**Background**

Small curry makers sell their seasoning in foil-wrapped cubes and still form them by hand. An integrator of food equipment wants a pneumatic press that doses loose seasoning, presses it into cubes and offers each cube to one seated operator, who wraps it. He sets up each machine at one customer's site. Those sites have no compressed air, so the air supply belongs to the delivery and may stand beside the press.

**Goals**

- Cube of 32 x 25 x 25 mm, to suit the foil already cut; 20 g, within 10 %.
- At least 0.8 MPa on the cube.
- At least 350 cubes an hour, with the taking by hand included.
- No movement that can pinch may run while the operator's hand can be in it, and an emergency stop must be in reach of either hand.
- Surfaces that touch seasoning are safe for food and can be reached for cleaning.

**Constraints**

- The seasoning is a dry, slightly oily crumb that bridges in narrow outlets. It weighs about 0.65 g/cm³ loose and 1 g/cm³ pressed.
- The press stands within 750 x 750 mm and 1,250 mm high, tubes included. Its working surface is 600 to 800 mm above the floor.
- At most 100 kg with the air supply. One person rolls it aside for cleaning.
- One 230 V, 16 A circuit feeds everything.
- Indoors, in a kitchen workshop with spilt crumbs and daily wiping.
- Five machines a year, from a small machining and sheet-metal shop. It has no wire erosion, and there will be no moulds or press tools made for this product.

# The design

**From 20 g of crumb to a force and a cycle**

A 20 g cube starts as 20 / 0.65 = 31 cm³ of loose crumb. On a base of 25 x 32 mm that stands 39 mm high, so I make the fill space 40 mm deep and press it to 25 mm. The brief's 0.8 MPa on 800 mm² is 640 N. At 350 cubes an hour I have 10.3 s for each, of which the operator's hand takes about 2 s.

The simplest layout is one fixed die, with filling, pressing and lifting in turn. By my stroke times that needs about 5.4 s to feed, 1.7 s for the punch to go down and up, 1.7 s for the ejector and 2 s for the hand. That is 10.8 s, over the limit. Dosing ahead could save some of it, but feed and punch would still have to share the space above the die, and the hand would reach under the punch for every cube. I choose a dial with four dies: fill on the right, press on the left, take at the front. The back station stays idle. Feeding, pressing and lifting now overlap, and I expect about 9 s.

Three stations would do the work, but a three-slot Geneva wheel peaks at about 31 ω² of acceleration against 5.4 ω² for four slots. I accept the idle station.

**Dial and index drive**

The dies have flanges 62 mm across on a radius of 45 mm. Neighbours are 45 x √2 = 63.6 mm apart, so the dial can hardly be smaller. It is an 8 mm plate of 304, 156 mm across, laser-cut and finished on the mill. The dies and punches are 420, milled and hardened. The bores are broached, which leaves corners of 2 mm.

A 24 V worm gear motor (30 rpm, 1.8 N m) turns a crank with a 35 mm throw. One step takes a quarter of a turn, 0.5 s. Dial, dies, punches and guide disc come to about 0.01 kg m². At 5.4 x 3.14² = 53 rad/s² they need about 0.5 N m. At the fastest point the wheel turns 2.41 times as fast as the crank, which leaves 1.8 / 2.41 = 0.75 N m. The wheel is milled acetal and runs dry. It also locks the dial between steps, so I need no brake.

The shaft runs in sealed 6005 and 6003 bearings, 98 mm apart, in a turned aluminium housing.

**Keeping the press force in a short loop**

At 7 bar a 40 mm cylinder with a 16 mm through rod gives 0.7 x π/4 x (40² − 16²) = 739 N, or 0.92 MPa on the cube. A 32 mm bore gives 563 N even without a through rod, which is too little. The through rod costs me 141 N, but it carries a sleeve outside the cylinder that sets the stroke, and with it the cube's height.

The dial needs free room all round, so the press overhangs from two cheeks on its outer side. The cylinder's axis is 56 mm from the cheeks' middle, and the tie screws stand 36 mm apart. The inner pair therefore takes 739 / 2 + 739 x 56 / 36 = 1,520 N, or 760 N on each M8 screw. These screws run through tie pillars down to a 15 mm aluminium bearing plate under the table. Spigots in bored seats locate the joints from this plate up to the press, so the holes in the table needn't be accurate.

Without support below, the press would load the dial shaft with 739 N at 45 mm, or 33 N m. I put an anvil bolt on the bearing plate, 0.03 mm under the foot of the lower punch. The foot sinks onto it early in the stroke.

A pointed pilot pin on the crosshead has its full diameter in the dial 2 mm before the punch enters the die. I estimate that stand and shaft spring 0.16 mm, and pin and die have 0.065 + 0.06 = 0.125 mm of play a side. The upper punch has 0.3 mm of clearance a side. Only 0.015 mm is spare, so I must measure the spring under load before release.

**Lifting the cube**

Each die keeps its own lower punch, held down by a spring with 32 N seated and 61 N lifted. At the front a 25 mm cylinder pushes with 344 N and raises the punch 40 mm, flush with the die. About 280 N is left to free the cube. Over walls of 114 x 25 mm that is 0.1 MPa of shear, which only a trial with real seasoning can confirm. A photoelectric sensor tells the controller when the cube has gone.

**Dosing a crumb that bridges**

A timed gate would dose by flow, and this crumb doesn't flow evenly. I use a sluice: a slide above and a blade with a window below, both on one 16 mm cylinder. The throat between them holds 47.6 x 22.6 x 14.5 mm = 15.6 cm³ and the outlet above it 1.8 cm³. Some of that stays on the blade's rims; I count on 15.5 cm³ a dose, and two doses fill a die. The window has shut after 14.3 mm of travel and the slide opens at 15 mm, so the hopper never runs through. A stirrer on the same rod breaks the arch at each stroke.

A vibrating trough carries the dose to a tipping bucket. The bucket collects it while the dial turns; a trough that empties straight into the funnel would have to stand still during that time. Another 16 mm cylinder pulls with 121 N on a 20 mm lever and turns the bucket 73°, until its floor slopes 50°. At the end of that swing the effective lever is only about 6 mm, and 0.7 N m remains for a load under 0.1 N m. The spout's 21 mm bore is smaller than the die's.

Hopper, trough, bucket and the funnel's walls are 304 sheet, laser-cut, bent and welded, which needs no tools of their own. The plain bushes near the food are polymer or lead-free bronze and run dry.

**Hands, air and wiring**

The open punch stands 35 mm above its die, so a hand fits in. A guard over the front die would slow every taking. I use a two-hand relay to ISO 13851 type IIIC, with a start button under each side edge of the table. It feeds press, dial, gate, tipper and shaker. It must also feed the ejector's valve while it lifts, but in the model that valve still hangs on the safety relay alone. So the ejector can rise with the hands free and lift the cube to about 30 mm below the funnel's corner, which hangs over it, with a hand in between. Once it is up, its upper reed switch is to hold the valve on without the buttons, so that the cube can be taken; the controller lowers it once the cube has gone. A button let go before that must send it down again. I set this switch to close in the last 5 mm of the stroke. An emergency stop on each side cuts all drives but the compressor and vents the working air.

I buy the cylinders, motors, valves, all electrics but the control board, and a 2.2 kW compressor with a 45 litre tank. One cube uses 2 to 3 litres of free air, tubes included, so air doesn't limit the rate. The tubes of press and tipper drop through a grommet between the cheeks to the valves on the shelf. Cables leave through glands in the back of the cabinet.

**Building and cleaning it**

The welded frame comes first. The index unit is built on its bearing plate and hung under the table on four pillars. Cheeks, dial and dies follow from above, then the press, funnel, bucket, feeder and cabinet. Two screws free each die. The dose blade draws out at the back, and the pan under the dial is wiped from the side with the guard off.

**Check against the brief**

- Cube size: the die fixes 32 x 25 mm. The height is 25 mm only if the air force brings the punch down to the sleeve's stop; to be tested.
- 20 g within 10 %: to be tested. Nothing is weighed, and a change in the crumb's density goes straight into the cube.
- 0.8 MPa: 0.92 MPa is available, but a short dose lets the sleeve stop the punch first. To be tested.
- 350 an hour: about 400 expected without the wrapping and the topping up, as the buttons keep both hands busy; to be tested. That leaves 10.3 − 9 = 1.3 s a cube, too little to wrap in. The buyer must say whether the 350 include wrapping; if so, guards must replace the buttons.
- Hands: missed on the return strokes, and on the ejector until its valve is rewired. When a button is let go, the valves send press, tipper and gate back to rest under air. The press needs up to 0.8 s for that, and its coupling closes to 6 mm under the cylinder's nut. Before release a fixed guard must be added that keeps hands out of the moving parts of press, tipper and gate, yet leaves the front die open for the taking and lets the hopper be filled. Its openings for the tubes, the front die and the hopper have still to be worked out, so that no hand reaches the moving parts through them, as have its clearance to the swinging tipper and the way it comes off for cleaning. The model doesn't have this guard yet. For the dial it is to be tested: its nearest pinch point is about 150 mm from the left start button, so at a hand speed of 1.6 m/s it must stop within 0.09 s. For the ejector too: the lifted cube is about 200 mm from that button, so the ejector must stop rising within 0.12 s. The last 5 mm, which it finishes without the buttons, take 0.08 s at 60 mm/s.
- Emergency stops: met for reach, one on each side, 62 mm behind the start button. With the air vented, only friction holds up the press's moving parts, about 1.1 kg; whether they sink is to be tested.
- Food surfaces: met in material for the 304 and 420; the acetal strips beside the slide still need a food-grade certificate. Cleaning to be tested.
- Size: met, about 660 mm wide over the tubes, 582 mm deep with the castors swung out and 1,108 mm high. The surface is at 700 mm.
- Mass: estimated at 75 to 85 kg with the compressor; to be weighed. Press and compressor each have wheels; at 3 % rolling resistance even 85 kg takes 25 N, so one person can roll them. The compressor's two feet must first be lifted, with about 110 N at its handle.
- Supply: to be tested. 2.2 kW and 108 W come to 10 A at a power factor of 1; the compressor's motor will draw more, above all at its start.
- The shop: met; no wire erosion, moulds or press tools.
- Seated operator: missed. The cabinet's door stands 30 mm in front of the table's edge and leaves no knee room; the cabinet must move.
- Bridging: to be tested, above all in the blade's 15 mm window and the spout, where nothing stirs. If crumb arches there, they must be widened; a wider window also needs a longer stroke of slide and blade, or the hopper runs through.
- Crumbs and wiping: not shown. Gear motor, shaker and valves need a protection class before I order them.

The hopper is a weak spot that stays open. Filled to 15 mm below its rim it holds about 0.4 kg, some twenty cubes, so it needs topping up every three minutes; I must work out a taller one.

design.py (build123d, millimetres) builds the pieces and their assembly, and ends with product, the parts list, where each made piece names the folder of its shop programs. Its other words: bodies: what moves as one, the first standing still; joins: how the copies of a body hold; joints: a tree, each at 0 in the pose drawn; stops: copies that meet at the end of a range; loops: pins that close a linkage; followers: pushed along until they touch; springs: their two ends; cables: drawn only; order: each copy with the way it comes from, and how far; show: about six seconds of the product at work; pushed: stays until it is moved on; yearly: how many are made in a year; spec: the ratings, loads, sizes and flows of such a product; drives: what moves each axis; tools: tool points with their payload; tolerances: datums, sizes and fits that matter, by piece. Part 1 of 5:

FILE: design.py
"""Pneumatic press for curry seasoning cubes: vibrating feeder, tipping bucket, dial with four dies, air press and ejector."""

import math
from functools import cache

from build123d import *


# Places are (x, y, z) from the middle of the table top, unless they say "from the floor".
TOP = 700  # table top from the floor
SHEET, THICK_SHEET = 1.2, 2  # stainless sheet; the inside radius of a bend is its thickness
EDGE, LEAD = 0.5, 0.3  # lead-in chamfers; the small one is for spigots and their seats
SPACER_SPIGOT, SPIGOT_OUT, SEAT_DEPTH = 12, 2.5, 3  # every spacer between punch and die stands in bored seats
PIN_GRIP = 0.02  # a pressed dowel's hole is reamed so much under size
PITCH = {3: 0.5, 4: 0.7, 5: 0.8, 6: 1, 8: 1.25, 10: 1.5, 12: 1.25}  # M12 is the fine thread of the piston rod
CLEAR = {3: 3.4, 4: 4.5, 5: 5.5, 6: 6.6, 8: 9}

# Table
TABLE, TOP_T = 450, 5
TUBE, TUBE_WALL, VENT = 30, 2, 4
LEG_AT = (TABLE - TUBE) / 2
SPAN = TABLE - 2 * TUBE
CASTOR_H, CASTOR_WHEEL, CASTOR_TRAIL, FOOT_T = 100, 75, 30, 10
LEG_L = TOP - TOP_T - TUBE / 2 - CASTOR_H - FOOT_T
SHELF_Z = -553
SPARE_HOLES = [(-211, -5), (-211, -182), (70, 33), (115, 33), (115, 182)]
SPARE_D = 5
GROMMET_AT, GROMMET_HOLE = (-165, 72), 32  # between the press cheeks

# Dial and dies
DIAL_X, DIAL_Y = -44, 72
DIAL_D, DIAL_T, DIAL_GAP = 156, 8, 1
STATIONS = [0, 90, 180, 270]  # fill, idle, press, eject
DIE_R = 45
CUBE = (25, 32)  # the die's bore, radial and tangential
CUBE_R = 2  # corners left by the broach in place of wire erosion
PUNCH_PLAY = 0.3  # a side: more than stand and shaft spring under the press (0.16) and the play of pilot pin and die (0.1) together
LOWER_PUNCH_PLAY, DIE_LEAD = 0.15, 1
DIE_FLANGE_D, DIE_FLATS, DIE_FLANGE_T, DIE_SCREW = 62, 50, 8, 25
DIE_BODY, DIE_BODY_R, DIE_BODY_L, DIE_PLAY = (34, 41), 7, 40, 0.06
FILL = 40  # depth of the loose fill
PILOT_D, PILOT_OFF, PILOT_HOLE = 8, 32, 8.1
POST_AT, POST_D, POST_L, POST_SPIGOT = 48, 14, 50, 10
LOWER_PUNCH_T, PUNCH_LAND, PUNCH_RELIEF = 16, 4, 0.5
PUNCH_Z = DIE_FLANGE_T - FILL - LOWER_PUNCH_T
DISC_D, DISC_T, DISC_RIM, DISC_WALL = 166, 8, 10, 3  # guide disc, a pan that is wider than the gap round the dial
DISC_Z = -DIAL_T - POST_L
BUSH_SEAT, BUSH_COLLAR, BUSH_GRIP, GUIDE_DOWEL = 15, 18, 0.05, (4, 24)
STEM_D, STEM_L, STEM_STUD, RUN = 12, 100, 9, 0.05
BUSH_BORE = 12.1  # reamed wide, since pressing the bush in closes it by its grip
STEM_END = PUNCH_Z - STEM_L
SPRING_OUT, SPRING_WIRE, SPRING_COILS, SPRING_FREE = 18, 1.6, 18, 126  # 32 N on the seated punch, 61 N on the lifted one
SPRING_L, SPRING_SEAT = DISC_Z - DISC_T - STEM_END, (6.6, 22, 2)
FOOT_Z = STEM_END - SPRING_SEAT[2] - 4  # under the washer and bolt head on the stem; these are picked so that the four punches are of one length
ANVIL_GAP = 0.03  # set with a feeler; the foot sinks onto the anvil early in the stroke, so the anvil takes the press load off the shaft

# Index drive and ejector under the table
PILLAR_AT, PILLAR_D, PILLAR_L = (91, 87), 20, 163
TIE_BORE, TIE_HOLE = 9, 13  # the tie pillars join the press cheeks to the bearing plate, through wide holes in the table
DECK, DECK_EAR = (212, 204), 26
BEARING_PLATE_T, BEARING_PLATE_Z = 15, -TOP_T - PILLAR_L
UPPER_BEARING, LOWER_BEARING = (25, 47, 12), (17, 35, 10)  # 6005 and 6003
SHAFT_GRIP, BEARING_PLAY = 0.012, 0.02  # the inner rings are pressed on; the outer rings slide into H7 seats, with retaining compound
HOUSING_D, HOUSING_BORE, HOUSING_STEP, HOUSING_PCD = 64, 30, (40, 3), 54
SPIGOT_D, SPIGOT_L = 42, BEARING_PLATE_T - 2
HOUSING_Z = DISC_Z - DISC_T - 6
HOUSING_L = HOUSING_Z - BEARING_PLATE_Z
SHAFT_HEAD, SHAFT_TAIL, SHAFT_PROUD = (18, 16), (14, 10), 4  # diameter and flats at each end
SHAFT_D, SHAFT_SEAT, SHAFT_WAIST, SLIP = 34, 28, 23.5, 0.03
FLAT_BAND = 0.01  # plus or minus on each flat of the shaft's head and of its seat: the dial slips on by hand
CLIP_GROOVE, CLIP_W = 16.2, 1.1  # DIN 471, 17 x 1
CLIP_Z = BEARING_PLATE_Z - SPIGOT_L
WHEEL_T, WHEEL_Z = 10, BEARING_PLATE_Z - BEARING_PLATE_T - 5
CRANK_R, CRANK_PIN, LOCK_R, SLOT_PLAY, LOCK_PLAY = 35, 6, 27, 0.3, 0.15
GENEVA_C = CRANK_R * math.sqrt(2)
CRANK_ARM_T, CRANK_LOCK_H, CRANK_HUB, CRANK_HUB_L, CRANK_RELIEF = 6, 12, 20, 8, 37
CRANK_Z = WHEEL_Z - CRANK_LOCK_H
DECK_SPACER_L, SPACER_D, SPACER_BORE = 32, 16, 8.5
DRIVE_PLATE_T, DRIVE_PLATE_Z = 5, BEARING_PLATE_Z - BEARING_PLATE_T - DECK_SPACER_L
DRIVE_FACE = DRIVE_PLATE_Z - DRIVE_PLATE_T
GEAR_MOTOR_HOLES = [(x, y) for x in (-35, 13) for y in (-15, 15)]
GEAR_MOTOR_SHAFT, GEAR_MOTOR_PILOT = 8, 13
HOME_AT = CRANK_R + CRANK_R / math.sqrt(2)  # the crank pin in the middle of its dwell
APRON_SCREW, APRON_W, APRON_Y, APRON_H = (48, -81), 124, -99, PILLAR_L - 4
APRON_SENSOR_Z = STEM_END - SPRING_SEAT[2] / 2
GUARD_SCREW, GUARD_Z, GUARD_TOP, GUARD_TAP = 60, BEARING_PLATE_Z - BEARING_PLATE_T / 2, -TOP_T - 2, 9

# Compact cylinders: square, length, fixing holes, their thread, rod, rod out when in, stroke
EJECTOR = dict(side=39.5, length=89, holes=26, screw=5, rod=10, out=6, stroke=50)
GATE_CYLINDER = dict(side=29, length=65, holes=18, screw=4, rod=8, out=4.5, stroke=30)
TIPPER = dict(side=32, length=77, holes=22, screw=4, rod=6, out=4, stroke=20)
PORT_IN = 6
GROOVE_SWITCH_L = 22
PUSHER_D, PUSHER_HOLE, PUSHER_STUD, EJECTOR_TAP = 12, 14, 16, 12
PUSHER_SET = 7  # from the rod to the shoulder: the pusher is screwed in or out until the lifted punch is flush with its die, and locked by a nut
EJECTOR_TIP = DRIVE_FACE + EJECTOR["out"]
PUSHER_L = FOOT_Z - (EJECTOR["stroke"] - FILL) - EJECTOR_TIP - PUSHER_SET

# Press
PRESS_X = DIAL_X - DIE_R
CHEEK, CHEEK_X, CHEEK_SCREW = (57, 15, 92), -145, (18, 45)
PRESS_SPACER_L, PRESS_PLATE_T = 20, 8
PRESS_PLATE_Z = CHEEK[2] + PRESS_SPACER_L
PRESS_PLATE = [(-85, -53), (2, -53), (30, -7), (30, 7), (2, 53), (-85, 53)]
PRESS_Z = PRESS_PLATE_Z + PRESS_PLATE_T
PRESS_BORE, PRESS_ROD, PRESS_STROKE = 40, 16, 50
BARREL_D, BARREL_L, CAP_D, CAP_L, NOSE_D, NOSE_L = 49, 109, 55, 28, 30, 18
NOSE_PILOT, NOSE_BORE = 6, NOSE_D + 0.05  # the plain length of the nose, and its bored seat
PRESS_L = BARREL_L + 2 * CAP_L
SLEEVE_D, SLEEVE_L, BUMPER_T = 32, 46, 2
REAR_PORT = 150  # degrees round the barrel
BAND_Z = 229  # the upper reed switch; the lower one is a stroke below it, behind the barrel
ROD_SHOULDER, ROD_STUD = -24, 12
COUPLING_D, COUPLING_L, COUPLING_FLATS, COUPLING_STUD, COUPLING_SET = 20, 23, 17, 18, 16
CROSSHEAD_W, CROSSHEAD_T, CROSSHEAD_NOSE = 26, 8, 8
CROSSHEAD_Z = PRESS_Z + ROD_SHOULDER - COUPLING_L - CROSSHEAD_T
UPPER_PUNCH_T, PUNCH_DOWEL = 22, 11.5
PILOT_L, PILOT_POINT, PILOT_Z = 179, 4, 29  # its full diameter is in the dial 2 before the punch enters the die
CUBE_SENSOR_Z, CUBE_SENSOR_AIM, CUBE_SENSOR_SCREWS = 20, 9, (-10, -2)  # behind the front cheek, aimed at the lifted cube

# Inclined bar, tipper and bucket
FEED_Y = 85
BAR, BAR_ANGLE, BAR_L, BAR_FOOT, BAR_Y = 25, 47, 381, -205, 131
BAR_PIVOT = 362
BAR_SLEEVE_D, BAR_WELD = 10, 1.5  # keeps the pivot screw from crushing the tube; welded in chamfers and dressed flush
TIPPER_X = BAR_FOOT + BAR_PIVOT * math.cos(math.radians(BAR_ANGLE))
TIPPER_Z = BAR_PIVOT * math.sin(math.radians(BAR_ANGLE))
TIPPER_Y = 113
PIVOT_D, PIVOT_L, PIVOT_BORE, PIVOT_PLATE_T = 14, 30, 9, 4
BUCKET_X, BUCKET_Z, BUCKET_TILT = 22, 119, 23
BUCKET_LEVER, LEVER_DIP = 20, 6  # the stroke tips the bucket 73 degrees, so that its floor slopes 50
LEVER_X = BUCKET_X + BUCKET_LEVER * math.cos(math.radians(LEVER_DIP))
LEVER_Z = BUCKET_Z - BUCKET_LEVER * math.sin(math.radians(LEVER_DIP))
BUCKET_W, BUCKET_H, BUCKET_BACK, BUCKET_FRONT, BUCKET_LIP = 44, 30, 28, -24, -34
PIN_D = 5
TIPPER_L = math.hypot(LEVER_X - TIPPER_X, TIPPER_Z - LEVER_Z)
TIPPER_LEAN = math.degrees(math.atan2(LEVER_X - TIPPER_X, TIPPER_Z - LEVER_Z))
TIPPER_REAR = PIVOT_D / 2 + PIVOT_PLATE_T
EYE_D, EYE_T, EYE_L, EYE_TAIL, EYE_FLAT = 10, 6, 30, 6, 16
TIPPER_STUD = 12
FORK_W, FORK_Z, FORK_EAR, FORK_ARM, FORK_RIM = BUCKET_W + 5, 83, 13, 40, 9
STEP_X, STEP_W, STEP_Y = 80, 34, (32, 54, 92)  # step bracket: toe, riser and far edge
STEP_SCREWS, STEP_SLOT = [(-9, 82), (8, 72)], (72, 84)
PROFILE, PROFILE_L, PROFILE_X, PROFILE_Y, PROFILE_CORNER = (30, 60), 55, 91, 67, 11.5
PROFILE_FRONT = PROFILE_Y - PROFILE[1] / 2
ANGLE, ANGLE_T, ANGLE_W, ANGLE_HOLE, ANGLE_RIB = 40, 4, 35, 26, (7, 12, 15)

# Funnel
FUNNEL_X = DIAL_X + DIE_R
SPOUT, SPOUT_Z, SPOUT_L = 25, 12, 32
FUNNEL_H, FUNNEL_LEFT, FUNNEL_SIDE, FUNNEL_RIGHT, FUNNEL_LOW = 42.5, 58, 55, 53, 0.5
FUNNEL_FOOT, FUNNEL_SEAM = SPOUT / 2 - TUBE_WALL, 1.5  # the walls end flush with the spout's bore, above a seam that is welded full and dressed
STUD_Z, STUD_L = 33, 40
HOLDER_X, HOLDER_T, HOLDER_W, HOLDER_H, HOLDER_FOOT, HOLDER_HOLE = 40, 3, 28, 48, 24, 16

# Feeder
FEED_X, FEED_W = 180, 85
PLINTH, PLINTH_L, PLINTH_WALL, NUT_BLOCK, NUT_BLOCK_L = (90, 45), 188, 4, 16, 12
PLINTH_BOLT = (PLINTH[0] / 2 - PLINTH_WALL - NUT_BLOCK / 2, PLINTH[1] / 2 - PLINTH_WALL - NUT_BLOCK / 2)
PLINTH_SCREWS = [(x, y) for x in (-28, 2) for y in (-66, 66)]
PLINTH_Z = PLINTH[1] + THICK_SHEET
CASE_D, CASE_H, CASE_FOOT = 142, 206, 22
CASE_Z = PLINTH_Z + CASE_H
CASE_SCREWS, CASE_SCREW_Y, CASE_SLOT = (-18, 26), 84, 17
WINDOW, WINDOW_AT = (20, 45), (7, 45)
CASE_SPARE_HOLES = [(-17, -42), (17, -42)]
SHAKER_Z, SHAKER_D, BUFFER = 103, 88, 15
BUFFERS = [(x, y) for x in (-15, 30) for y in (-52, 52)]
CHANNEL_Z, CHANNEL_L, CHANNEL_H, CHANNEL_HOLE, CHANNEL_SCREWS = 155, 146, 25, (67, 18.5), (-8, 28)
TROUGH_W, TROUGH_H, TROUGH_SLOPE, TROUGH_FROM, TROUGH_TO = 34, 20, 17, -24, 112
TROUGH_NOTCH = (12, 2)  # its walls pass under the dose blade at the steepest slope
BOSS_D, BOSS_BORE = 9, 5.2
LEVELLER_AT, LEVELLER_SLIT = (23, 13), 12
NOSE_SLOPE, NOSE_FLOOR, NOSE_LAP = 33, 54, 3
NOSE_ROOF = [(3, 5), (44, 27), (57, 27)]
# The gate is a sluice of two blades on one rod. The throat between them measures 15.5 cm3, and two such doses fill a die
THROAT, THROAT_L, THROAT_MITRE, THROAT_SLOT = (50, 25), 37, 8, (47.4, 2.5)
OUTLET = (42, 22)
GATE_W, GATE_GUIDE_T, GATE_Z, GATE_TAB, GATE_WASHER, GATE_LIFT = 46, 2.5, 270, 32, 0.8, 0.2
GATE_OPEN = 15  # each blade opens so far; the one has shut before the other opens, so the hopper never runs through
GATE_TIP, GATE_LAND, GATE_BEVEL = GATE_OPEN - OUTLET[1] / 2 - GATE_CYLINDER["stroke"], 0.5, 30
GATE_POST_Y, GATE_POST_D, GATE_POST_L = 25, 10, 16.7
BLADE_Z, BLADE_Y, BLADE_WINDOW = CASE_Z + GATE_LIFT - GATE_POST_L, (-45, 32), (40, GATE_OPEN)  # the lower blade's top, its ends and its window
BLADE_WINDOW_Y = 4.5  # the window lies along the throat's back wall
STIRRER_D, STIRRER_L, STIRRER_STUD, STIRRER_SLEEVE = 8, 45, 9, (12, 10, 8.5)  # it breaks the arch in the hopper's neck at every stroke
HOPPER_D, HOPPER_H, HOPPER_NECK, HOPPER_NECK_H, HOPPER_WAIST, HOPPER_FLANGE = 120, 112, 30, 23, 62, 62
HOPPER_SCREW = (28, 25)
HOPPER_Z = CASE_Z + GATE_GUIDE_T
LINER_SLOPE = 62  # two liners lead from the hopper's sides to the outlet's edge

# Cabinet
CAB_X, CAB_W, CAB_H, CAB_FRONT, CAB_D, CAB_LIP = -19, 350, 460, -217, 132, 15
CAB_Z = SHELF_Z + CAB_H / 2
CAB_BOLTS = [(x, y) for x in (-140, 140) for y in (45, 95)]
DOOR_D, DOOR_GAP, DOOR_STEP, DOOR_STRIP = 34, 4, 10, 16
DOOR_Y = CAB_FRONT - DOOR_GAP - DOOR_D
HINGE_X, HINGE_Y, HINGE_Z = CAB_X + CAB_W / 2 + 6, CAB_FRONT + 2, (-150, 60)
LOCK_AT, LOCK_GRIP = (-136, -20), DOOR_D + DOOR_GAP + SHEET
LOW_GLANDS = [(-70 + 30 * k, -208) for k in range(5)]  # valves, dump valve, gear motor, shaker, sensors
HIGH_GLANDS = [(x, 205) for x in (115, -140, -110, 25, 55, 85)]  # mains; left stop and start; right reset, start and stop
GLANDS, GLAND_HOLE = LOW_GLANDS + HIGH_GLANDS, 16.2
CHASSIS, CHASSIS_BOLT, CHASSIS_OFF = (290, 356), (130, 163), 15
CHASSIS_Y = CAB_FRONT + CAB_D - SHEET - CHASSIS_OFF
EARTH_AT, FLOOR_EARTH, DOOR_EARTH = (-60, 205), (20, 55), (70, -20)  # earth studs of shell, table frame and door
SEAL_W = 10
BOARD, BOARD_T, BOARD_AT, STANDOFF = (170, 100), 1.6, (0, -112), 10
BOARD_HOLES = [*[(x, y) for x in (-80, 80) for y in (-45, 45)], (4, -29), (4, 45)]
TERMINAL_PITCH = 5.08
BOARD_TERMINALS = {"valves": (-58, -1, 6), "dump": (-34, -1, 2), "motor": (-20, -1, 2), "shaker": (-6, -1, 2), "sensors": (39, -1, 13), "supply": (24, 1, 4), "hands": (58, 1, 2)}  # x, edge, poles
SUPPLY_AT, SUPPLY_HOLE = (-60, 0), (52.5, 38.5)
RAIL_AT, RAIL_L, RAIL_SCREW = (10, 118), 180, 80

# Air panel on the left side
PANEL_X, PANEL_Z, PANEL_H, PANEL_T = -203, -162, 234, 4
REGULATOR_AT, REGULATOR_SCREWS = (-140, -97), [(-14, 30), (14, 30)]
DUMP_AT, DUMP_SCREWS = (-30, -236), [(-10, -8), (10, 8)]
MANIFOLD_AT, MANIFOLD_SCREWS, VALVE_PITCH = (-130, 80), [(x, y) for x in (-46, 46) for y in (-10, 10)], 19  # on the shelf
HAND_VALVE_AT, HAND_VALVE_SCREWS = (95, -85), [(-10, -9), (10, -9)]
SENSOR_BOX_AT, SENSOR_BOX_L, SENSOR_BOX_SCREWS = (100, -255), 174, [(-82, 0), (82, 0)]

# Controls, 628 above the floor under the table's two side edges: a start button for each hand and an emergency stop on each side
CONTROL_Z, CONTROL_HOLE = -72, 22.3
RESET_Y, START_Y, STOP_Y, MAIN_SWITCH_Y = -120, -62, 0, 70
SWITCH_PANEL, SWITCH_PANEL_Y = (260, 70), -20  # on the right side
SWITCH_PANEL_Z = -TOP_T - TUBE - SWITCH_PANEL[1] / 2

# Compressor, bought; its own origin is on the floor under the middle of the tank
COMPRESSOR = Location((-650, 640, 0))
TANK_D, TANK_L, TANK_Z, TANK_DECK = 280, 770, 288, 436
TYRE_D, TYRE_W, AXLE_X, TRACK, STAND_X = 172, 40, -241, 120, 232
PUMP_W, PUMP_Z, PUMP_TOP = 190, 492, 668
OIL_CAP, HANDLE_Y, HANDLE_Z = (82, -20, 658), 112, 618
PUMP_BOLTS = [(x, y) for x in (-92, 18) for y in (-103, 103)]
HANDLE_SCREWS = [(x, side) for side in (-1, 1) for x in (-60, 26)]
SHROUD_SCREWS, SHROUD_LUG_Y, SHROUD_LUG_T = [(-51, 657), (-106, 480)], 108, 4
AIR_Z, SWITCH_X, REGULATOR_X, SPARE_VALVE_Y = 503, 248, 322, 45
CHECK_VALVE = Location((182, 0, TANK_Z)) * Rot(45, 0, 0) * Pos(0, 0, TANK_D / 2 + 2)
OUTLET_Z = TANK_Z + TANK_D / 2 + 4

# What lies on the table
DISH_AT, DISH_D, DISH_H = (-126, -114), 166, 18
PLACARD, PLACARD_AT = (166, 80, 0.5), (141, -180)
CUBE_H = FILL - PRESS_STROKE + CROSSHEAD_Z - UPPER_PUNCH_T - DIE_FLANGE_T
CUBES = [(88, -86, 0, -5), (125, -102, 0, 0), (160, -120, 0, 65), (183, -84, 0, 120), (199, -46, 0, 70), (152, -67, 0, 100), (118, -48, 0, -10), (150, -30, 0, 90), (142, -50, CUBE_H, 0)]

LOW, HIGH = (Align.CENTER, Align.CENTER, Align.MIN), (Align.CENTER, Align.CENTER, Align.MAX)
CUT = Mode.SUBTRACT
UP, DOWN, LEFT, RIGHT, FRONT, BACK = (0, 0, 1), (0, 0, -1), (-1, 0, 0), (1, 0, 0), (0, -1, 0), (0, 1, 0)
TURNS = {UP: (0, 0, 0), DOWN: (180, 0, 0), LEFT: (0, -90, 0), RIGHT: (0, 90, 0), FRONT: (90, 0, 0), BACK: (-90, 0, 0)}


def at(x, y, z, way=UP):
    """A place whose z axis points that way."""
    return Location((x, y, z), TURNS[way])


def corners(x, y):
    return [(-x, -y), (x, -y), (x, y), (-x, y)]


def polar(radius, degrees):
    return radius * math.cos(math.radians(degrees)), radius * math.sin(math.radians(degrees))


def outline(*points):
    with BuildSketch() as sketch:
        with BuildLine():
            Polyline(*points, close=True)
        make_face()
    return sketch.sketch


def bent(t, *path):
    """The section of a bent sheet along its middle line, with an inside radius of one thickness."""
    path = [Vector(p) for p in path]
    ways = [(b - a).normalized() for a, b in zip(path, path[1:])]
    lefts = [Vector(-w.Y, w.X) for w in ways]
    mitres = [lefts[0], *((a + b) / (1 + a.dot(b)) for a, b in zip(lefts, lefts[1:])), lefts[-1]]
    sides = {s: [p + m * (s * t / 2) for p, m in zip(path, mitres)] for s in (1, -1)}
    with BuildSketch() as sketch:
        add(outline(*sides[-1], *sides[1][::-1]))
        for k in range(1, len(path) - 1):
            inner = 1 if ways[k - 1].cross(ways[k]).Z > 0 else -1
            fillet(sketch.vertices().sort_by_distance(sides[inner][k])[0], t)
            fillet(sketch.vertices().sort_by_distance(sides[-inner][k])[0], 2 * t)
    return sketch.sketch


def box_section(w, h, wall):
    with BuildSketch() as sketch:
        RectangleRounded(w, h, wall)
        Rectangle(w - 2 * wall, h - 2 * wall, mode=CUT)
    return sketch.sketch


def double_flat(d, flats, corner):
    with BuildSketch() as sketch:
        Circle(d / 2)
        Rectangle(flats, d, mode=Mode.INTERSECT)
        fillet(sketch.vertices().filter_by(lambda v: abs(v.Y) > 1), corner)
    return sketch.sketch


def hexagon(flats):
    with BuildSketch() as sketch:
        RegularPolygon(flats / 2, 6, major_radius=False)
    return sketch.sketch


def drilled_depth(d, depth):
    return depth + 3 * PITCH[d]


@cache
def tapped(d, depth):
    """A blind tapped hole along -z, with the tapping drill's run-on."""
    with BuildPart() as hole:
        Cylinder(d / 2, depth, align=HIGH)
        Cylinder(round(d - PITCH[d] + 0.01, 1) / 2, drilled_depth(d, depth), align=HIGH)
    return hole.part


@cache
def bored(d, depth):
    """A bored seat along -z, with its lead-in."""
    with BuildPart() as hole:
        revolve(Plane.XZ * outline((0, 0), (d / 2 + LEAD, 0), (d / 2, -LEAD), (d / 2, -depth), (0, -depth)), Axis.Z)
    return hole.part


RELIEF = {4: (2.9, 2), 6: (4.4, 2), 8: (6, 2.5)}  # thread: diameter and width of its run-out groove


def stud(d, length, plain=0):
    """Profile points (radius, distance from the shoulder) of a threaded stud with its run-out groove."""
    root, width = RELIEF[d]
    shank = [(d / 2, 0), (d / 2, plain)] if plain else []
    return [*shank, (root / 2, plain), (root / 2, plain + width), (d / 2, plain + width), (d / 2, length - 1), (d / 2 - 1, length), (0, length)]


# ---------------------------------------------------------------- table

def make_leg():
    with BuildPart() as leg:
        extrude(box_section(TUBE, TUBE, TUBE_WALL), LEG_L + TUBE)
        split(bisect_by=Plane((0, 0, LEG_L), z_dir=(-1, 0, 1)), keep=Keep.BOTTOM)
    return leg.part


def make_top_rail():
    with BuildPart() as rail:
        extrude(Plane.YZ * box_section(TUBE, TUBE, TUBE_WALL), TABLE / 2 + 1, both=True)
        for s in (-1, 1):
            split(bisect_by=Plane((s * LEG_AT, 0, 0), z_dir=(s, 0, -1)), keep=Keep.BOTTOM)
    return rail.part


def make_cross_rail():
    with BuildPart() as rail:
        extrude(Plane.YZ * box_section(TUBE, TUBE, TUBE_WALL), SPAN / 2, both=True)
        with Locations((0, 0, -TUBE / 2)):
            Cylinder(VENT / 2, TUBE_WALL, align=LOW, mode=CUT)  # welding vent
    return rail.part


def make_foot_plate():
    with BuildPart() as plate:
        with BuildSketch():
            RectangleRounded(TUBE, TUBE, TUBE_WALL)
            Circle(5, mode=CUT)  # M10 for the castor
        extrude(amount=FOOT_T)
    return plate.part


PILLARS = [(DIAL_X + x, DIAL_Y + y) for x, y in corners(*PILLAR_AT)]
CHEEK_BOLTS = [(CHEEK_X + x, DIAL_Y + y) for x, y in corners(*CHEEK_SCREW)]
APRON_BOLTS = [(DIAL_X + s * APRON_SCREW[0], DIAL_Y + APRON_SCREW[1]) for s in (-1, 1)]
PLINTH_BOLTS = [(FEED_X + x, FEED_Y + y) for x, y in PLINTH_SCREWS]
PROFILE_BOLT = (PROFILE_X, PROFILE_Y + PROFILE[0] / 2)
ANGLE_BOLT = (PROFILE_X, PROFILE_FRONT - ANGLE_HOLE)
HOLDER_BOLT = (HOLDER_X + HOLDER_HOLE, DIAL_Y)


def make_table_top():
    with BuildPart() as top:
        with BuildSketch():
            RectangleRounded(TABLE, TABLE, TUBE_WALL)
            with Locations((DIAL_X, DIAL_Y)):
                Circle(DIAL_D / 2 + DIAL_GAP, mode=CUT)
            with Locations(*PILLARS):
                Circle(CLEAR[8] / 2, mode=CUT)
            with Locations(*CHEEK_BOLTS):
                Circle(TIE_HOLE / 2, mode=CUT)
            with Locations(*APRON_BOLTS, *PLINTH_BOLTS, PROFILE_BOLT):
                Circle(CLEAR[6] / 2, mode=CUT)
            with Locations(ANGLE_BOLT, HOLDER_BOLT):
                Circle(2.5, mode=CUT)  # M5
            with Locations(GROMMET_AT):
                Circle(GROMMET_HOLE / 2, mode=CUT)
            with Locations(*SPARE_HOLES):
                Circle(SPARE_D / 2, mode=CUT)
        extrude(amount=TOP_T)
    return top.part


SHELF_SCREWS = [(MANIFOLD_AT[0] + y, MANIFOLD_AT[1] - x) for x, y in MANIFOLD_SCREWS]


def make_shelf():
    with BuildPart() as shelf:
        with BuildSketch():
            Rectangle(TABLE - 2 * TUBE_WALL, TABLE - 2 * TUBE_WALL)
            with Locations(*corners(LEG_AT, LEG_AT)):
                Rectangle(TUBE + 1, TUBE + 1, mode=CUT)
            with Locations(*[(CAB_X + x, CAB_FRONT + y) for x, y in (*CAB_BOLTS, FLOOR_EARTH)]):
                Circle(CLEAR[6] / 2, mode=CUT)
            with Locations(*SHELF_SCREWS):
                Circle(CLEAR[4] / 2, mode=CUT)
        extrude(amount=THICK_SHEET)
    return shelf.part


def on_panel(middle, holes):
    """Holes of a unit on the air panel, whose x runs toward the table's front and y up."""
    return [(-middle[0] + x, middle[1] - PANEL_Z + y) for x, y in holes]


PANEL_SCREWS = [*on_panel(REGULATOR_AT, REGULATOR_SCREWS), *on_panel(DUMP_AT, DUMP_SCREWS),
                *on_panel(HAND_VALVE_AT, HAND_VALVE_SCREWS), *on_panel(SENSOR_BOX_AT, SENSOR_BOX_SCREWS)]


def make_air_panel():
    with BuildPart() as panel:
        with BuildSketch():
            Rectangle(SPAN, PANEL_H)
            with Locations(*PANEL_SCREWS):
                Circle(2, mode=CUT)  # M4
            with Locations(*[hole for y in (START_Y, STOP_Y) for hole in on_panel((y, CONTROL_Z), [(0, 0)])]):
                Circle(CONTROL_HOLE / 2, mode=CUT)
        extrude(amount=PANEL_T)
    return panel.part


def make_switch_panel():
    with BuildPart() as panel:
        with BuildSketch() as sketch:
            Rectangle(*SWITCH_PANEL)
            fillet(sketch.vertices().group_by(Axis.Y)[0], 10)
            with Locations(*[(y - SWITCH_PANEL_Y, CONTROL_Z - SWITCH_PANEL_Z) for y in (RESET_Y, START_Y, STOP_Y, MAIN_SWITCH_Y)]):
                Circle(CONTROL_HOLE / 2, mode=CUT)
        extrude(amount=PANEL_T)
    return panel.part


# ---------------------------------------------------------------- dial

PILOT_HOLES = [*corners(DIE_R, PILOT_OFF), *corners(PILOT_OFF, DIE_R)]
DIE_SCREWS = [polar(DIE_R + s * DIE_SCREW, a) for a in STATIONS for s in (-1, 1)]


def make_dial():
    with BuildPart() as dial:
        with BuildSketch():
            Circle(DIAL_D / 2)
            add(double_flat(*SHAFT_HEAD, 2.5), mode=CUT)
            with PolarLocations(DIE_R, len(STATIONS)):
                RectangleRounded(*DIE_BODY, DIE_BODY_R, mode=CUT)
            with Locations(*DIE_SCREWS):
                Circle(2, mode=CUT)  # M4
            with Locations(*PILOT_HOLES):
                Circle(PILOT_HOLE / 2, mode=CUT)
            with Locations(*corners(POST_AT, POST_AT)):
                Circle(CLEAR[5] / 2, mode=CUT)
        extrude(amount=DIAL_T)
        windows = dial.faces().sort_by(Axis.Z)[-1].inner_wires().sort_by(SortBy.LENGTH)[-len(STATIONS):]
        chamfer(windows.edges(), EDGE)
        with Locations(*[at(x, y, 0, DOWN) for x, y in corners(POST_AT, POST_AT)]):
            add(bored(POST_SPIGOT, SEAT_DEPTH), mode=CUT)
    return dial.part


DIE_ROOT = 0.5


def make_die():
    with BuildPart() as die:
        with BuildSketch():
            add(double_flat(DIE_FLANGE_D, DIE_FLATS, 3), rotation=90)
        extrude(amount=DIE_FLANGE_T)
        with BuildSketch():
            RectangleRounded(DIE_BODY[0] - 2 * DIE_PLAY, DIE_BODY[1] - 2 * DIE_PLAY, DIE_BODY_R)
        extrude(amount=-DIE_BODY_L)
        chamfer(die.faces().sort_by(Axis.Z)[0].edges(), EDGE)
        fillet(die.faces().filter_by(Plane.XY).sort_by(Axis.Z)[1].inner_wires()[0].edges(), DIE_ROOT)
        with BuildSketch():
            RectangleRounded(*CUBE, CUBE_R)
        extrude(amount=DIE_BODY_L, both=True, mode=CUT)
        for end, lead in ((-1, EDGE), (0, DIE_LEAD)):
            chamfer(die.faces().sort_by(Axis.Z)[end].inner_wires()[0].edges(), lead)
        with Locations((-DIE_SCREW, 0, DIE_FLANGE_T), (DIE_SCREW, 0, DIE_FLANGE_T)):
            CounterSinkHole(CLEAR[4] / 2, 4.5, DIE_FLANGE_T, 90)
    return die.part


def punch_section(play):
    with BuildSketch() as sketch:
        RectangleRounded(CUBE[0] - 2 * play, CUBE[1] - 2 * play, CUBE_R)
    return sketch.sketch


GUIDE_DOWEL_HOLE = (4.3, 7)


def make_lower_punch():  # only a short land runs in the die, and a dowel keeps it square while the die is off
    with BuildPart() as punch:
        extrude(punch_section(LOWER_PUNCH_PLAY + PUNCH_RELIEF), LOWER_PUNCH_T)
        extrude(Plane.XY.offset(LOWER_PUNCH_T - PUNCH_LAND) * punch_section(LOWER_PUNCH_PLAY), PUNCH_LAND)
        add(tapped(6, STEM_STUD + 1), rotation=(180, 0, 0), mode=CUT)
        with Locations((0, PUNCH_DOWEL)):
            Cylinder(GUIDE_DOWEL_HOLE[0] / 2, GUIDE_DOWEL_HOLE[1], align=LOW, mode=CUT)
    return punch.part


STEM_TAP = 14


def make_punch_stem():
    r = (STEM_D - RUN) / 2
    with BuildPart() as stem:
        revolve(Plane.XZ * outline((0, -STEM_L), (r - EDGE, -STEM_L), (r, EDGE - STEM_L), (r, 0), *stud(6, STEM_STUD)), Axis.Z)
        with Locations(at(0, 0, -STEM_L, DOWN)):
            add(tapped(6, STEM_TAP), mode=CUT)
    return stem.part


def make_punch_spring():
    with BuildPart() as spring:
        Cylinder(SPRING_OUT / 2, SPRING_L, align=LOW)
        Hole(SPRING_OUT / 2 - SPRING_WIRE)
    return spring.part


def make_stem_bush():  # its collar is the punch's seat, high above the crumbs in the pan
    with BuildPart() as bush:
        Cylinder(BUSH_COLLAR / 2, PUNCH_Z - DISC_Z, align=LOW)
        Cylinder((BUSH_SEAT + BUSH_GRIP) / 2, DISC_T - EDGE, align=HIGH)
        chamfer(bush.edges().sort_by(Axis.Z)[0], LEAD)
        Hole(BUSH_BORE / 2)
    return bush.part


BUSHES = [polar(DIE_R, a) for a in STATIONS]
GUIDE_DOWELS = [tuple(Vector(DIE_R, PUNCH_DOWEL).rotate(Axis.Z, a))[:2] for a in STATIONS]


def make_guide_disc():  # it catches what falls through and round the dial, and is wiped out from the side with the guard off
    with BuildPart() as disc:
        Cylinder(DISC_D / 2, DISC_T, align=HIGH)
        Cylinder(DISC_D / 2, DISC_RIM, align=LOW)
        Cylinder(DISC_D / 2 - DISC_WALL, DISC_RIM, align=LOW, mode=CUT)
        add(bored(SHAFT_SEAT, DISC_T), mode=CUT)
        with Locations(*BUSHES):
            add(bored(BUSH_SEAT, DISC_T), mode=CUT)
        with Locations(*GUIDE_DOWELS):
            Hole((GUIDE_DOWEL[0] - PIN_GRIP) / 2)
        with Locations(*corners(POST_AT, POST_AT)):
            Hole(CLEAR[5] / 2)
            add(bored(POST_SPIGOT, SEAT_DEPTH), mode=CUT)
    return disc.part


def rod(d, length, bore=0, thread=None):
    """A spacer with a bore, or a pillar tapped (size, depth) in both ends."""
    with BuildPart() as part:
        Cylinder(d / 2, length, align=LOW)
        chamfer(part.edges().filter_by(GeomType.CIRCLE), EDGE)
        if bore:
            Hole(bore / 2)
        else:
            with Locations(at(0, 0, length), at(0, 0, 0, DOWN)):
                add(tapped(*thread), mode=CUT)
    return part.part


def spigoted(d, length, spigot, bore=0, thread=None, top=SPIGOT_OUT):
    """A spacer or post with a spigot beyond each shoulder; top is the upper spigot's length."""
    with BuildPart() as part:
        Cylinder(d / 2, length, align=LOW)
        with Locations((0, 0, -SPIGOT_OUT)):
            Cylinder((spigot - SLIP) / 2, SPIGOT_OUT + length + top, align=LOW)
        rims = part.edges().filter_by(GeomType.CIRCLE)
        chamfer([*rims.group_by(SortBy.RADIUS)[-1], rims.sort_by(Axis.Z)[0], rims.sort_by(Axis.Z)[-1]], LEAD)
        if bore:
            Hole(bore / 2)
        else:
            with Locations(at(0, 0, length + top), at(0, 0, -SPIGOT_OUT, DOWN)):
                add(tapped(*thread), mode=CUT)
    return part.part


POST_THREAD, PILLAR_THREAD = (5, 12), (8, 19)


def make_dial_post():
    return spigoted(POST_D, POST_L, POST_SPIGOT, thread=POST_THREAD)


def make_pillar():
    return rod(PILLAR_D, PILLAR_L, thread=PILLAR_THREAD)


def make_deck_spacer():
    return spigoted(SPACER_D, DECK_SPACER_L, SPACER_SPIGOT, SPACER_BORE)


def make_tie_pillar():
    return spigoted(SPACER_D, PILLAR_L, SPACER_SPIGOT, TIE_BORE, top=TOP_T + SPIGOT_OUT)


SHAFT_END, SHAFT_TAP = WHEEL_Z - WHEEL_T + 0.2, 14
WAIST_Z = (HOUSING_Z - UPPER_BEARING[2], CLIP_Z + LOWER_BEARING[2] + 2)  # the shaft is relieved between the bearings
SHAFT_STEPS = [(SHAFT_HEAD[0] - SLIP, SHAFT_PROUD, -DIAL_T), (SHAFT_D, -DIAL_T, DISC_Z), (SHAFT_SEAT - SLIP, DISC_Z, HOUSING_Z),
               (UPPER_BEARING[0] + SHAFT_GRIP, HOUSING_Z, WAIST_Z[0]), (SHAFT_WAIST, *WAIST_Z),
               (LOWER_BEARING[0] + SHAFT_GRIP, WAIST_Z[1], WHEEL_Z), (SHAFT_TAIL[0] - SLIP, WHEEL_Z, SHAFT_END)]  # diameter, from, to


def shaft_flats(end, corner):
    return double_flat(end[0] - SLIP, end[1] - SLIP, corner)


def make_dial_shaft():
    with BuildPart() as shaft:
        for d, high, low in SHAFT_STEPS[1:-1]:
            with Locations((0, 0, low)):
                Cylinder(d / 2, high - low, align=LOW)
        extrude(Plane.XY.offset(-DIAL_T) * shaft_flats(SHAFT_HEAD, 3), DIAL_T + SHAFT_PROUD)
        extrude(Plane.XY.offset(SHAFT_END) * shaft_flats(SHAFT_TAIL, 2), WHEEL_Z - SHAFT_END)
        for d, _, low in SHAFT_STEPS[2:-1]:
            chamfer([e for e in shaft.edges().filter_by(GeomType.CIRCLE) if abs(e.radius - d / 2) < 0.01 and abs(e.center().Z - low) < 0.01], LEAD)
        chamfer(shaft.faces().sort_by(Axis.Z)[-1].edges() + shaft.faces().sort_by(Axis.Z)[0].edges(), 0.3)
        with BuildSketch(Plane.XY.offset(CLIP_Z)):
            Circle(LOWER_BEARING[0])
            Circle(CLIP_GROOVE / 2, mode=CUT)
        extrude(amount=-CLIP_W, mode=CUT)
        with Locations(at(0, 0, SHAFT_END, DOWN)):
            add(tapped(5, SHAFT_TAP), mode=CUT)
    return shaft.part


HOUSING_SCREWS, HOUSING_TAP = [polar(HOUSING_PCD / 2, a + 45) for a in STATIONS], 12


def make_bearing_housing():
    r, bore, spigot, step = HOUSING_D / 2, HOUSING_BORE / 2, (SPIGOT_D - SLIP) / 2, HOUSING_STEP[0] / 2
    upper, lower = [(bearing[1] + BEARING_PLAY) / 2 for bearing in (UPPER_BEARING, LOWER_BEARING)]
    high, low = HOUSING_L - UPPER_BEARING[2], LOWER_BEARING[2] - SPIGOT_L
    with BuildPart() as housing:
        revolve(Plane.XZ * outline(
            (lower + EDGE, -SPIGOT_L), (spigot - EDGE, -SPIGOT_L), (spigot, EDGE - SPIGOT_L), (spigot, 0), (r - EDGE, 0), (r, EDGE),
            (r, HOUSING_L - EDGE), (r - EDGE, HOUSING_L), (upper + EDGE, HOUSING_L), (upper, HOUSING_L - EDGE), (upper, high),
            (step, high), (step, high - HOUSING_STEP[1]), (bore, high - HOUSING_STEP[1]), (bore, low), (lower, low), (lower, EDGE - SPIGOT_L)), Axis.Z)
        with Locations(*[at(x, y, 0, DOWN) for x, y in HOUSING_SCREWS]):
            add(tapped(5, HOUSING_TAP), mode=CUT)
    return housing.part


TIES = [(x - DIAL_X, y - DIAL_Y) for x, y in CHEEK_BOLTS]


def bearing_plate_outline():
    with BuildSketch() as sketch:
        RectangleRounded(*DECK, 15)
        with Locations(*[(CHEEK_X - DIAL_X, s * CHEEK_SCREW[1]) for s in (-1, 1)]):  # an ear under each cheek; the air tubes pass between
            SlotCenterToCenter(2 * CHEEK_SCREW[0], DECK_EAR)
    return sketch.sketch


GUARD_SEATS = [*[at(DECK[0] / 2, s * GUARD_SCREW, 0, RIGHT) for s in (-1, 1)], *[at(s * GUARD_SCREW, DECK[1] / 2, 0, BACK) for s in (-1, 1)]]


def make_drive_guard():  # closes the two sides of the index drive that cabinet and air panel leave open
    t, x, y = SHEET, DECK[0] / 2, DECK[1] / 2
    with BuildPart() as guard:
        extrude(Plane.XY.offset(DRIVE_FACE) * bent(t, (x + t / 2, -y), (x + t / 2, y + t / 2), (-x, y + t / 2)), GUARD_TOP - DRIVE_FACE, dir=UP)
        with Locations(*[Pos(0, 0, GUARD_Z) * seat for seat in GUARD_SEATS]):
            Cylinder(CLEAR[4] / 2, t, align=LOW, mode=CUT)
    return guard.part


def make_bearing_plate():  # its seats place the dial, the press and the index crank
    t = BEARING_PLATE_T
    with BuildPart() as plate:
        with BuildSketch():
            add(bearing_plate_outline())
            with Locations(*HOUSING_SCREWS):
                Circle(CLEAR[5] / 2, mode=CUT)
            with Locations((-DIE_R, 0)):
                Circle(5, mode=CUT)  # M10 for the anvil
            with Locations((0, -DIE_R)):
                Circle(PUSHER_HOLE / 2, mode=CUT)
        extrude(amount=t)
        with Locations((0, 0, t)):
            add(bored(SPIGOT_D, t), mode=CUT)
        with Locations(*[(x, y, t) for x, y in TIES]):
            Hole(CLEAR[8] / 2)
            add(bored(SPACER_SPIGOT, SEAT_DEPTH), mode=CUT)
        with Locations(*[at(x, y, 0, DOWN) for x, y in corners(*PILLAR_AT)]):
            add(bored(SPACER_SPIGOT, t), mode=CUT)
        with Locations(*[Pos(0, 0, t / 2) * seat for seat in GUARD_SEATS]):
            add(tapped(4, GUARD_TAP), mode=CUT)
    return plate.part


EJECTOR_SCREWS = [(x, y - DIE_R) for x, y in corners(EJECTOR["holes"] / 2, EJECTOR["holes"] / 2)]
GEAR_MOTOR_SCREWS = [(CRANK_R + x, CRANK_R + y) for x, y in GEAR_MOTOR_HOLES]
SENSOR_HOLE = 8.5


def drive_plate_blank():
    with BuildSketch() as sketch:
        RectangleRounded(*DECK, 15)
        with Locations((0, -DIE_R)):
            Circle(PUSHER_HOLE / 2, mode=CUT)
        with Locations(*TIES[1:3]):
            Circle(9, mode=CUT)  # the cheek screws and their washers pass here
        with Locations(*EJECTOR_SCREWS):
            Circle(CLEAR[5] / 2, mode=CUT)
        with Locations((HOME_AT, HOME_AT)):
            Circle(SENSOR_HOLE / 2, mode=CUT)
    return sketch.sketch


def make_drive_plate():
    t = DRIVE_PLATE_T
    with BuildPart() as plate:
        extrude(drive_plate_blank(), t)
        with Locations(*GEAR_MOTOR_SCREWS):
            Hole(CLEAR[4] / 2)
        with Locations((CRANK_R, CRANK_R)):
            Hole(GEAR_MOTOR_PILOT / 2)
        with Locations(*[(x, y, t) for x, y in corners(*PILLAR_AT)]):
            Hole(CLEAR[8] / 2)
            add(bored(SPACER_SPIGOT, SEAT_DEPTH), mode=CUT)
    return plate.part


def make_geneva_wheel():
    slot, root = CRANK_PIN + SLOT_PLAY, GENEVA_C - CRANK_R - 0.5
    with BuildPart() as wheel:
        with BuildSketch():
            Circle(math.hypot(CRANK_R, slot / 2))
            with PolarLocations(GENEVA_C, len(STATIONS), 45):
                Circle(LOCK_R + LOCK_PLAY, mode=CUT)
            with PolarLocations(CRANK_R, len(STATIONS)):
                SlotCenterToCenter(2 * (CRANK_R - root), slot, mode=CUT)
            add(double_flat(*SHAFT_TAIL, 1.5), mode=CUT)
        extrude(amount=WHEEL_T)
    return wheel.part


def crank_arm():
    with BuildSketch() as sketch:
        with BuildLine():
            lean = math.degrees(math.acos((LOCK_R - CRANK_PIN) / CRANK_R))
            big, small = Vector(polar(LOCK_R, lean)), Vector(CRANK_R, 0) + Vector(polar(CRANK_PIN, lean))
            ThreePointArc(big, (-LOCK_R, 0), (big.X, -big.Y))
            Line((big.X, -big.Y), (small.X, -small.Y))
            ThreePointArc((small.X, -small.Y), (CRANK_R + CRANK_PIN, 0), small)
            Line(small, big)
        make_face()
    return sketch.sketch


def crank_lock():
    with BuildSketch() as sketch:
        Circle(LOCK_R)
        with Locations((GENEVA_C, 0)):
            Circle(CRANK_RELIEF, mode=CUT)  # the wheel's tips swing through here
    return sketch.sketch


CRANK_SET = -CRANK_ARM_T - CRANK_HUB_L / 2


def make_index_crank():
    with BuildPart() as crank:
        extrude(crank_lock(), CRANK_LOCK_H)
        extrude(crank_arm(), CRANK_ARM_T, dir=DOWN)
        with Locations((0, 0, -CRANK_ARM_T)):
            Cylinder(CRANK_HUB / 2, CRANK_HUB_L, align=HIGH)
        Hole(GEAR_MOTOR_SHAFT / 2)
        with Locations((CRANK_R, 0)):
            Hole((CRANK_PIN - PIN_GRIP) / 2)
        with Locations(at(0, 0, CRANK_SET, RIGHT)):
            Cylinder(2, CRANK_HUB / 2, align=LOW, mode=CUT)  # M4 on the shaft's flat
    return crank.part


PUSHER_TOMMY = 8


def make_pusher():
    r = PUSHER_D / 2
    with BuildPart() as pusher:
        revolve(Plane.XZ * outline((0, -PUSHER_L), (r - 1, -PUSHER_L), (r, 1 - PUSHER_L), (r, 0), *stud(6, PUSHER_STUD)), Axis.Z)
        with Locations(at(0, 0, -PUSHER_TOMMY, RIGHT)):
            Hole(2)  # for a tommy bar
    return pusher.part


def make_sensor_apron():
    t = THICK_SHEET
    with BuildPart() as apron:
        extrude(Plane.YZ * bent(t, (APRON_SCREW[1] + 9, -t / 2), (APRON_Y + t / 2, -t / 2), (APRON_Y + t / 2, -APRON_H)), APRON_W / 2, both=True)
        Hole(DIAL_D / 2 + 2 * DIAL_GAP)
        with Locations(*[(s * APRON_SCREW[0], APRON_SCREW[1]) for s in (-1, 1)]):
            Hole(CLEAR[6] / 2)
        with Locations(at(0, 0, APRON_SENSOR_Z + TOP_T, FRONT)):
            Hole(SENSOR_HOLE / 2)
    return apron.part


# ---------------------------------------------------------------- press

CHEEK_TAP, CUBE_SENSOR_TAP = 20, 6


def make_press_cheek():
    with BuildPart() as cheek:
        Box(*CHEEK, align=LOW)
        with Locations(*[at(s * CHEEK_SCREW[0], 0, z, way) for s in (-1, 1) for z, way in ((CHEEK[2], UP), (0, DOWN))]):
            add(tapped(8, CHEEK_TAP), mode=CUT)
            add(bored(SPACER_SPIGOT, SEAT_DEPTH), mode=CUT)
        with Locations(*[at(x, CHEEK[1] / 2, CUBE_SENSOR_Z, BACK) for x in CUBE_SENSOR_SCREWS]):
            add(tapped(3, CUBE_SENSOR_TAP), mode=CUT)
    return cheek.part


def make_press_spacer():
    return spigoted(SPACER_D, PRESS_SPACER_L, SPACER_SPIGOT, SPACER_BORE)


PILOT_BUSH_SEAT, PRESS_SPARE_D = 10, 6
PRESS_PLATE_SCREWS = [(x - PRESS_X, y - DIAL_Y) for x, y in CHEEK_BOLTS]
PRESS_SPARE_HOLES = [(CHEEK_X - PRESS_X, -36), (CHEEK_X - PRESS_X, 36), (-20, -34)]


def press_plate_outline():
    with BuildSketch() as sketch:
        add(outline(*PRESS_PLATE))
        fillet(sketch.vertices(), 2)
    return sketch.sketch


def make_press_plate():
    with BuildPart() as plate:
        extrude(press_plate_outline(), PRESS_PLATE_T)
        Hole(NOSE_BORE / 2)
        with Locations(*[at(x, y, 0, DOWN) for x, y in PRESS_PLATE_SCREWS]):
            Hole(CLEAR[8] / 2)
            add(bored(SPACER_SPIGOT, SEAT_DEPTH), mode=CUT)
        with Locations((0, -PILOT_OFF)):
            Hole(PILOT_BUSH_SEAT / 2)
        with Locations(*PRESS_SPARE_HOLES):
            Hole(PRESS_SPARE_D / 2)
    return plate.part


COUPLING_TAP, COUPLING_FLAT_L = 13, 8


def make_rod_coupling():
    r = COUPLING_D / 2
    with BuildPart() as coupling:
        revolve(Plane.XZ * outline((0, COUPLING_L), (r - EDGE, COUPLING_L), (r, COUPLING_L - EDGE), (r, 0),
                                   *[(x, -z) for x, z in stud(8, COUPLING_STUD, CROSSHEAD_T - 2.5)]), Axis.Z)
        with Locations((0, 0, COUPLING_L)):
            add(tapped(12, COUPLING_TAP), mode=CUT)
        with Locations(*[(s * (COUPLING_FLATS / 2 + 2), 0, 0) for s in (-1, 1)]):
            Box(4, COUPLING_D, COUPLING_FLAT_L, align=LOW, mode=CUT)
        with Locations(at(0, 0, COUPLING_SET, FRONT)):
            Cylinder(2, r, align=LOW, mode=CUT)  # M4
    return coupling.part


CROSSHEAD_BORE = 8 + SLIP


def make_crosshead():
    with BuildPart() as head:
        with BuildSketch() as sketch:
            add(outline((-CROSSHEAD_W / 2, -PILOT_OFF - CROSSHEAD_NOSE), (CROSSHEAD_W / 2, -PILOT_OFF - CROSSHEAD_NOSE),
                        (CROSSHEAD_W / 2, CUBE[1] / 2), (-CROSSHEAD_W / 2, CUBE[1] / 2)))
            fillet(sketch.vertices(), 1)
            Circle(CROSSHEAD_BORE / 2, mode=CUT)
            with Locations((0, -PILOT_OFF)):
                Circle(PILOT_D / 2, mode=CUT)
            with Locations((0, PUNCH_DOWEL)):
                Circle((3 - PIN_GRIP) / 2, mode=CUT)
        extrude(amount=CROSSHEAD_T)
        with Locations(at(0, -PILOT_OFF, CROSSHEAD_T / 2, FRONT)):
            Cylinder(2, CROSSHEAD_NOSE, align=LOW, mode=CUT)  # M4
    return head.part


PUNCH_TAP, PUNCH_DOWEL_HOLE = 12, (3.1, 6)


def make_upper_punch():
    with BuildPart() as punch:
        extrude(punch_section(PUNCH_PLAY), UPPER_PUNCH_T, dir=DOWN)
        chamfer(punch.faces().sort_by(Axis.Z)[0].edges(), LEAD)
        add(tapped(8, PUNCH_TAP), mode=CUT)
        with Locations((0, PUNCH_DOWEL)):
            Cylinder(PUNCH_DOWEL_HOLE[0] / 2, PUNCH_DOWEL_HOLE[1], align=HIGH, mode=CUT)
    return punch.part

def make_pilot_pin():
    r = (PILOT_D - SLIP) / 2
    with BuildPart() as pin:
        revolve(Plane.XZ * outline((0, 0), (1, 0), (r, PILOT_POINT), (r, PILOT_L - 1), (r - 1, PILOT_L), (0, PILOT_L)), Axis.Z)
    return pin.part


# ---------------------------------------------------------------- tipper, bucket and funnel

def make_inclined_bar():
    with BuildPart() as bar:
        extrude(Plane.YZ.offset(-BAR) * box_section(BAR, BAR, TUBE_WALL), BAR_L + BAR)
        split(bisect_by=Plane((0, 0, 0), z_dir=(math.sin(math.radians(BAR_ANGLE)), 0, math.cos(math.radians(BAR_ANGLE)))), keep=Keep.TOP)
        with Locations(at(BAR_PIVOT, -BAR / 2, 0, FRONT), at(BAR_PIVOT, BAR / 2, 0, BACK)):
            CounterSinkHole(BAR_SLEEVE_D / 2 + 0.1, BAR_SLEEVE_D / 2 + 0.1 + BAR_WELD, BAR / 2, 90)
    return bar.part


def make_bar_sleeve():
    return rod(BAR_SLEEVE_D, BAR, CLEAR[6])


def make_bar_cap():
    with BuildPart() as cap:
        with BuildSketch():
            RectangleRounded(BAR, BAR, TUBE_WALL)
        extrude(amount=THICK_SHEET)
    return cap.part


PIVOT_SCREWS = [(s * TIPPER["holes"] / 2, -s * TIPPER["holes"] / 2) for s in (-1, 1)]


def make_pivot_plate():
    with BuildPart() as plate:
        with BuildSketch():
            RectangleRounded(TIPPER["side"], TIPPER["side"], 3)
            with Locations(*PIVOT_SCREWS):
                Circle(CLEAR[4] / 2, mode=CUT)
        extrude(amount=PIVOT_PLATE_T)
    return plate.part


def make_pivot_sleeve():
    return rod(PIVOT_D, PIVOT_L, PIVOT_BORE)


PIVOT_PLAY = 0.3
PIVOT_COLLAR = BAR_Y - TIPPER_Y - PIVOT_L / 2 - PIVOT_PLAY
PIVOT_BUSH_D, PIVOT_BUSH_L, PIVOT_BUSH_BORE = PIVOT_BORE - 0.15, PIVOT_COLLAR + PIVOT_L + 2 * PIVOT_PLAY, 6.2


def make_pivot_bush():
    with BuildPart() as bush:
        Cylinder(PIVOT_D / 2, PIVOT_COLLAR, align=LOW)
        Cylinder(PIVOT_BUSH_D / 2, PIVOT_BUSH_L, align=LOW)
        chamfer(bush.edges().sort_by(Axis.Z)[-1], 0.3)
        Hole(PIVOT_BUSH_BORE / 2)
    return bush.part


EYE_TAP, EYE_HOLE = 12, PIN_D + 0.1


def make_rod_eye():
    with BuildPart() as eye:
        with Locations((0, 0, -EYE_TAIL)):
            Cylinder(EYE_D / 2, EYE_L + EYE_TAIL, align=LOW)
        chamfer(eye.edges().filter_by(GeomType.CIRCLE), EDGE)
        with Locations(*[(0, s * (EYE_T / 2 + 2), -EYE_TAIL) for s in (-1, 1)]):
            Box(EYE_D, 4, EYE_FLAT, align=LOW, mode=CUT)
        with Locations(at(0, 0, 0, FRONT)):
            Hole(EYE_HOLE / 2)
        with Locations((0, 0, EYE_L)):
            add(tapped(5, EYE_TAP), mode=CUT)
    return eye.part


def channel_section(t, width, height):
    half = (width - t) / 2
    return bent(t, (-half, height), (-half, t / 2), (half, t / 2), (half, height))


def channel_end(t, width, height):
    """A plate that is welded on a channel's end, so that no corner lets seasoning out."""
    with BuildPart() as end:
        with BuildSketch() as sketch:
            Rectangle(width, height, align=(Align.CENTER, Align.MIN))
            fillet(sketch.vertices().group_by(Axis.Y)[0], 2 * t)
        extrude(amount=t)
    return end.part


BUCKET_PIN, PIN_HOLE = polar(BUCKET_LEVER, BUCKET_TILT - LEVER_DIP), 4.1
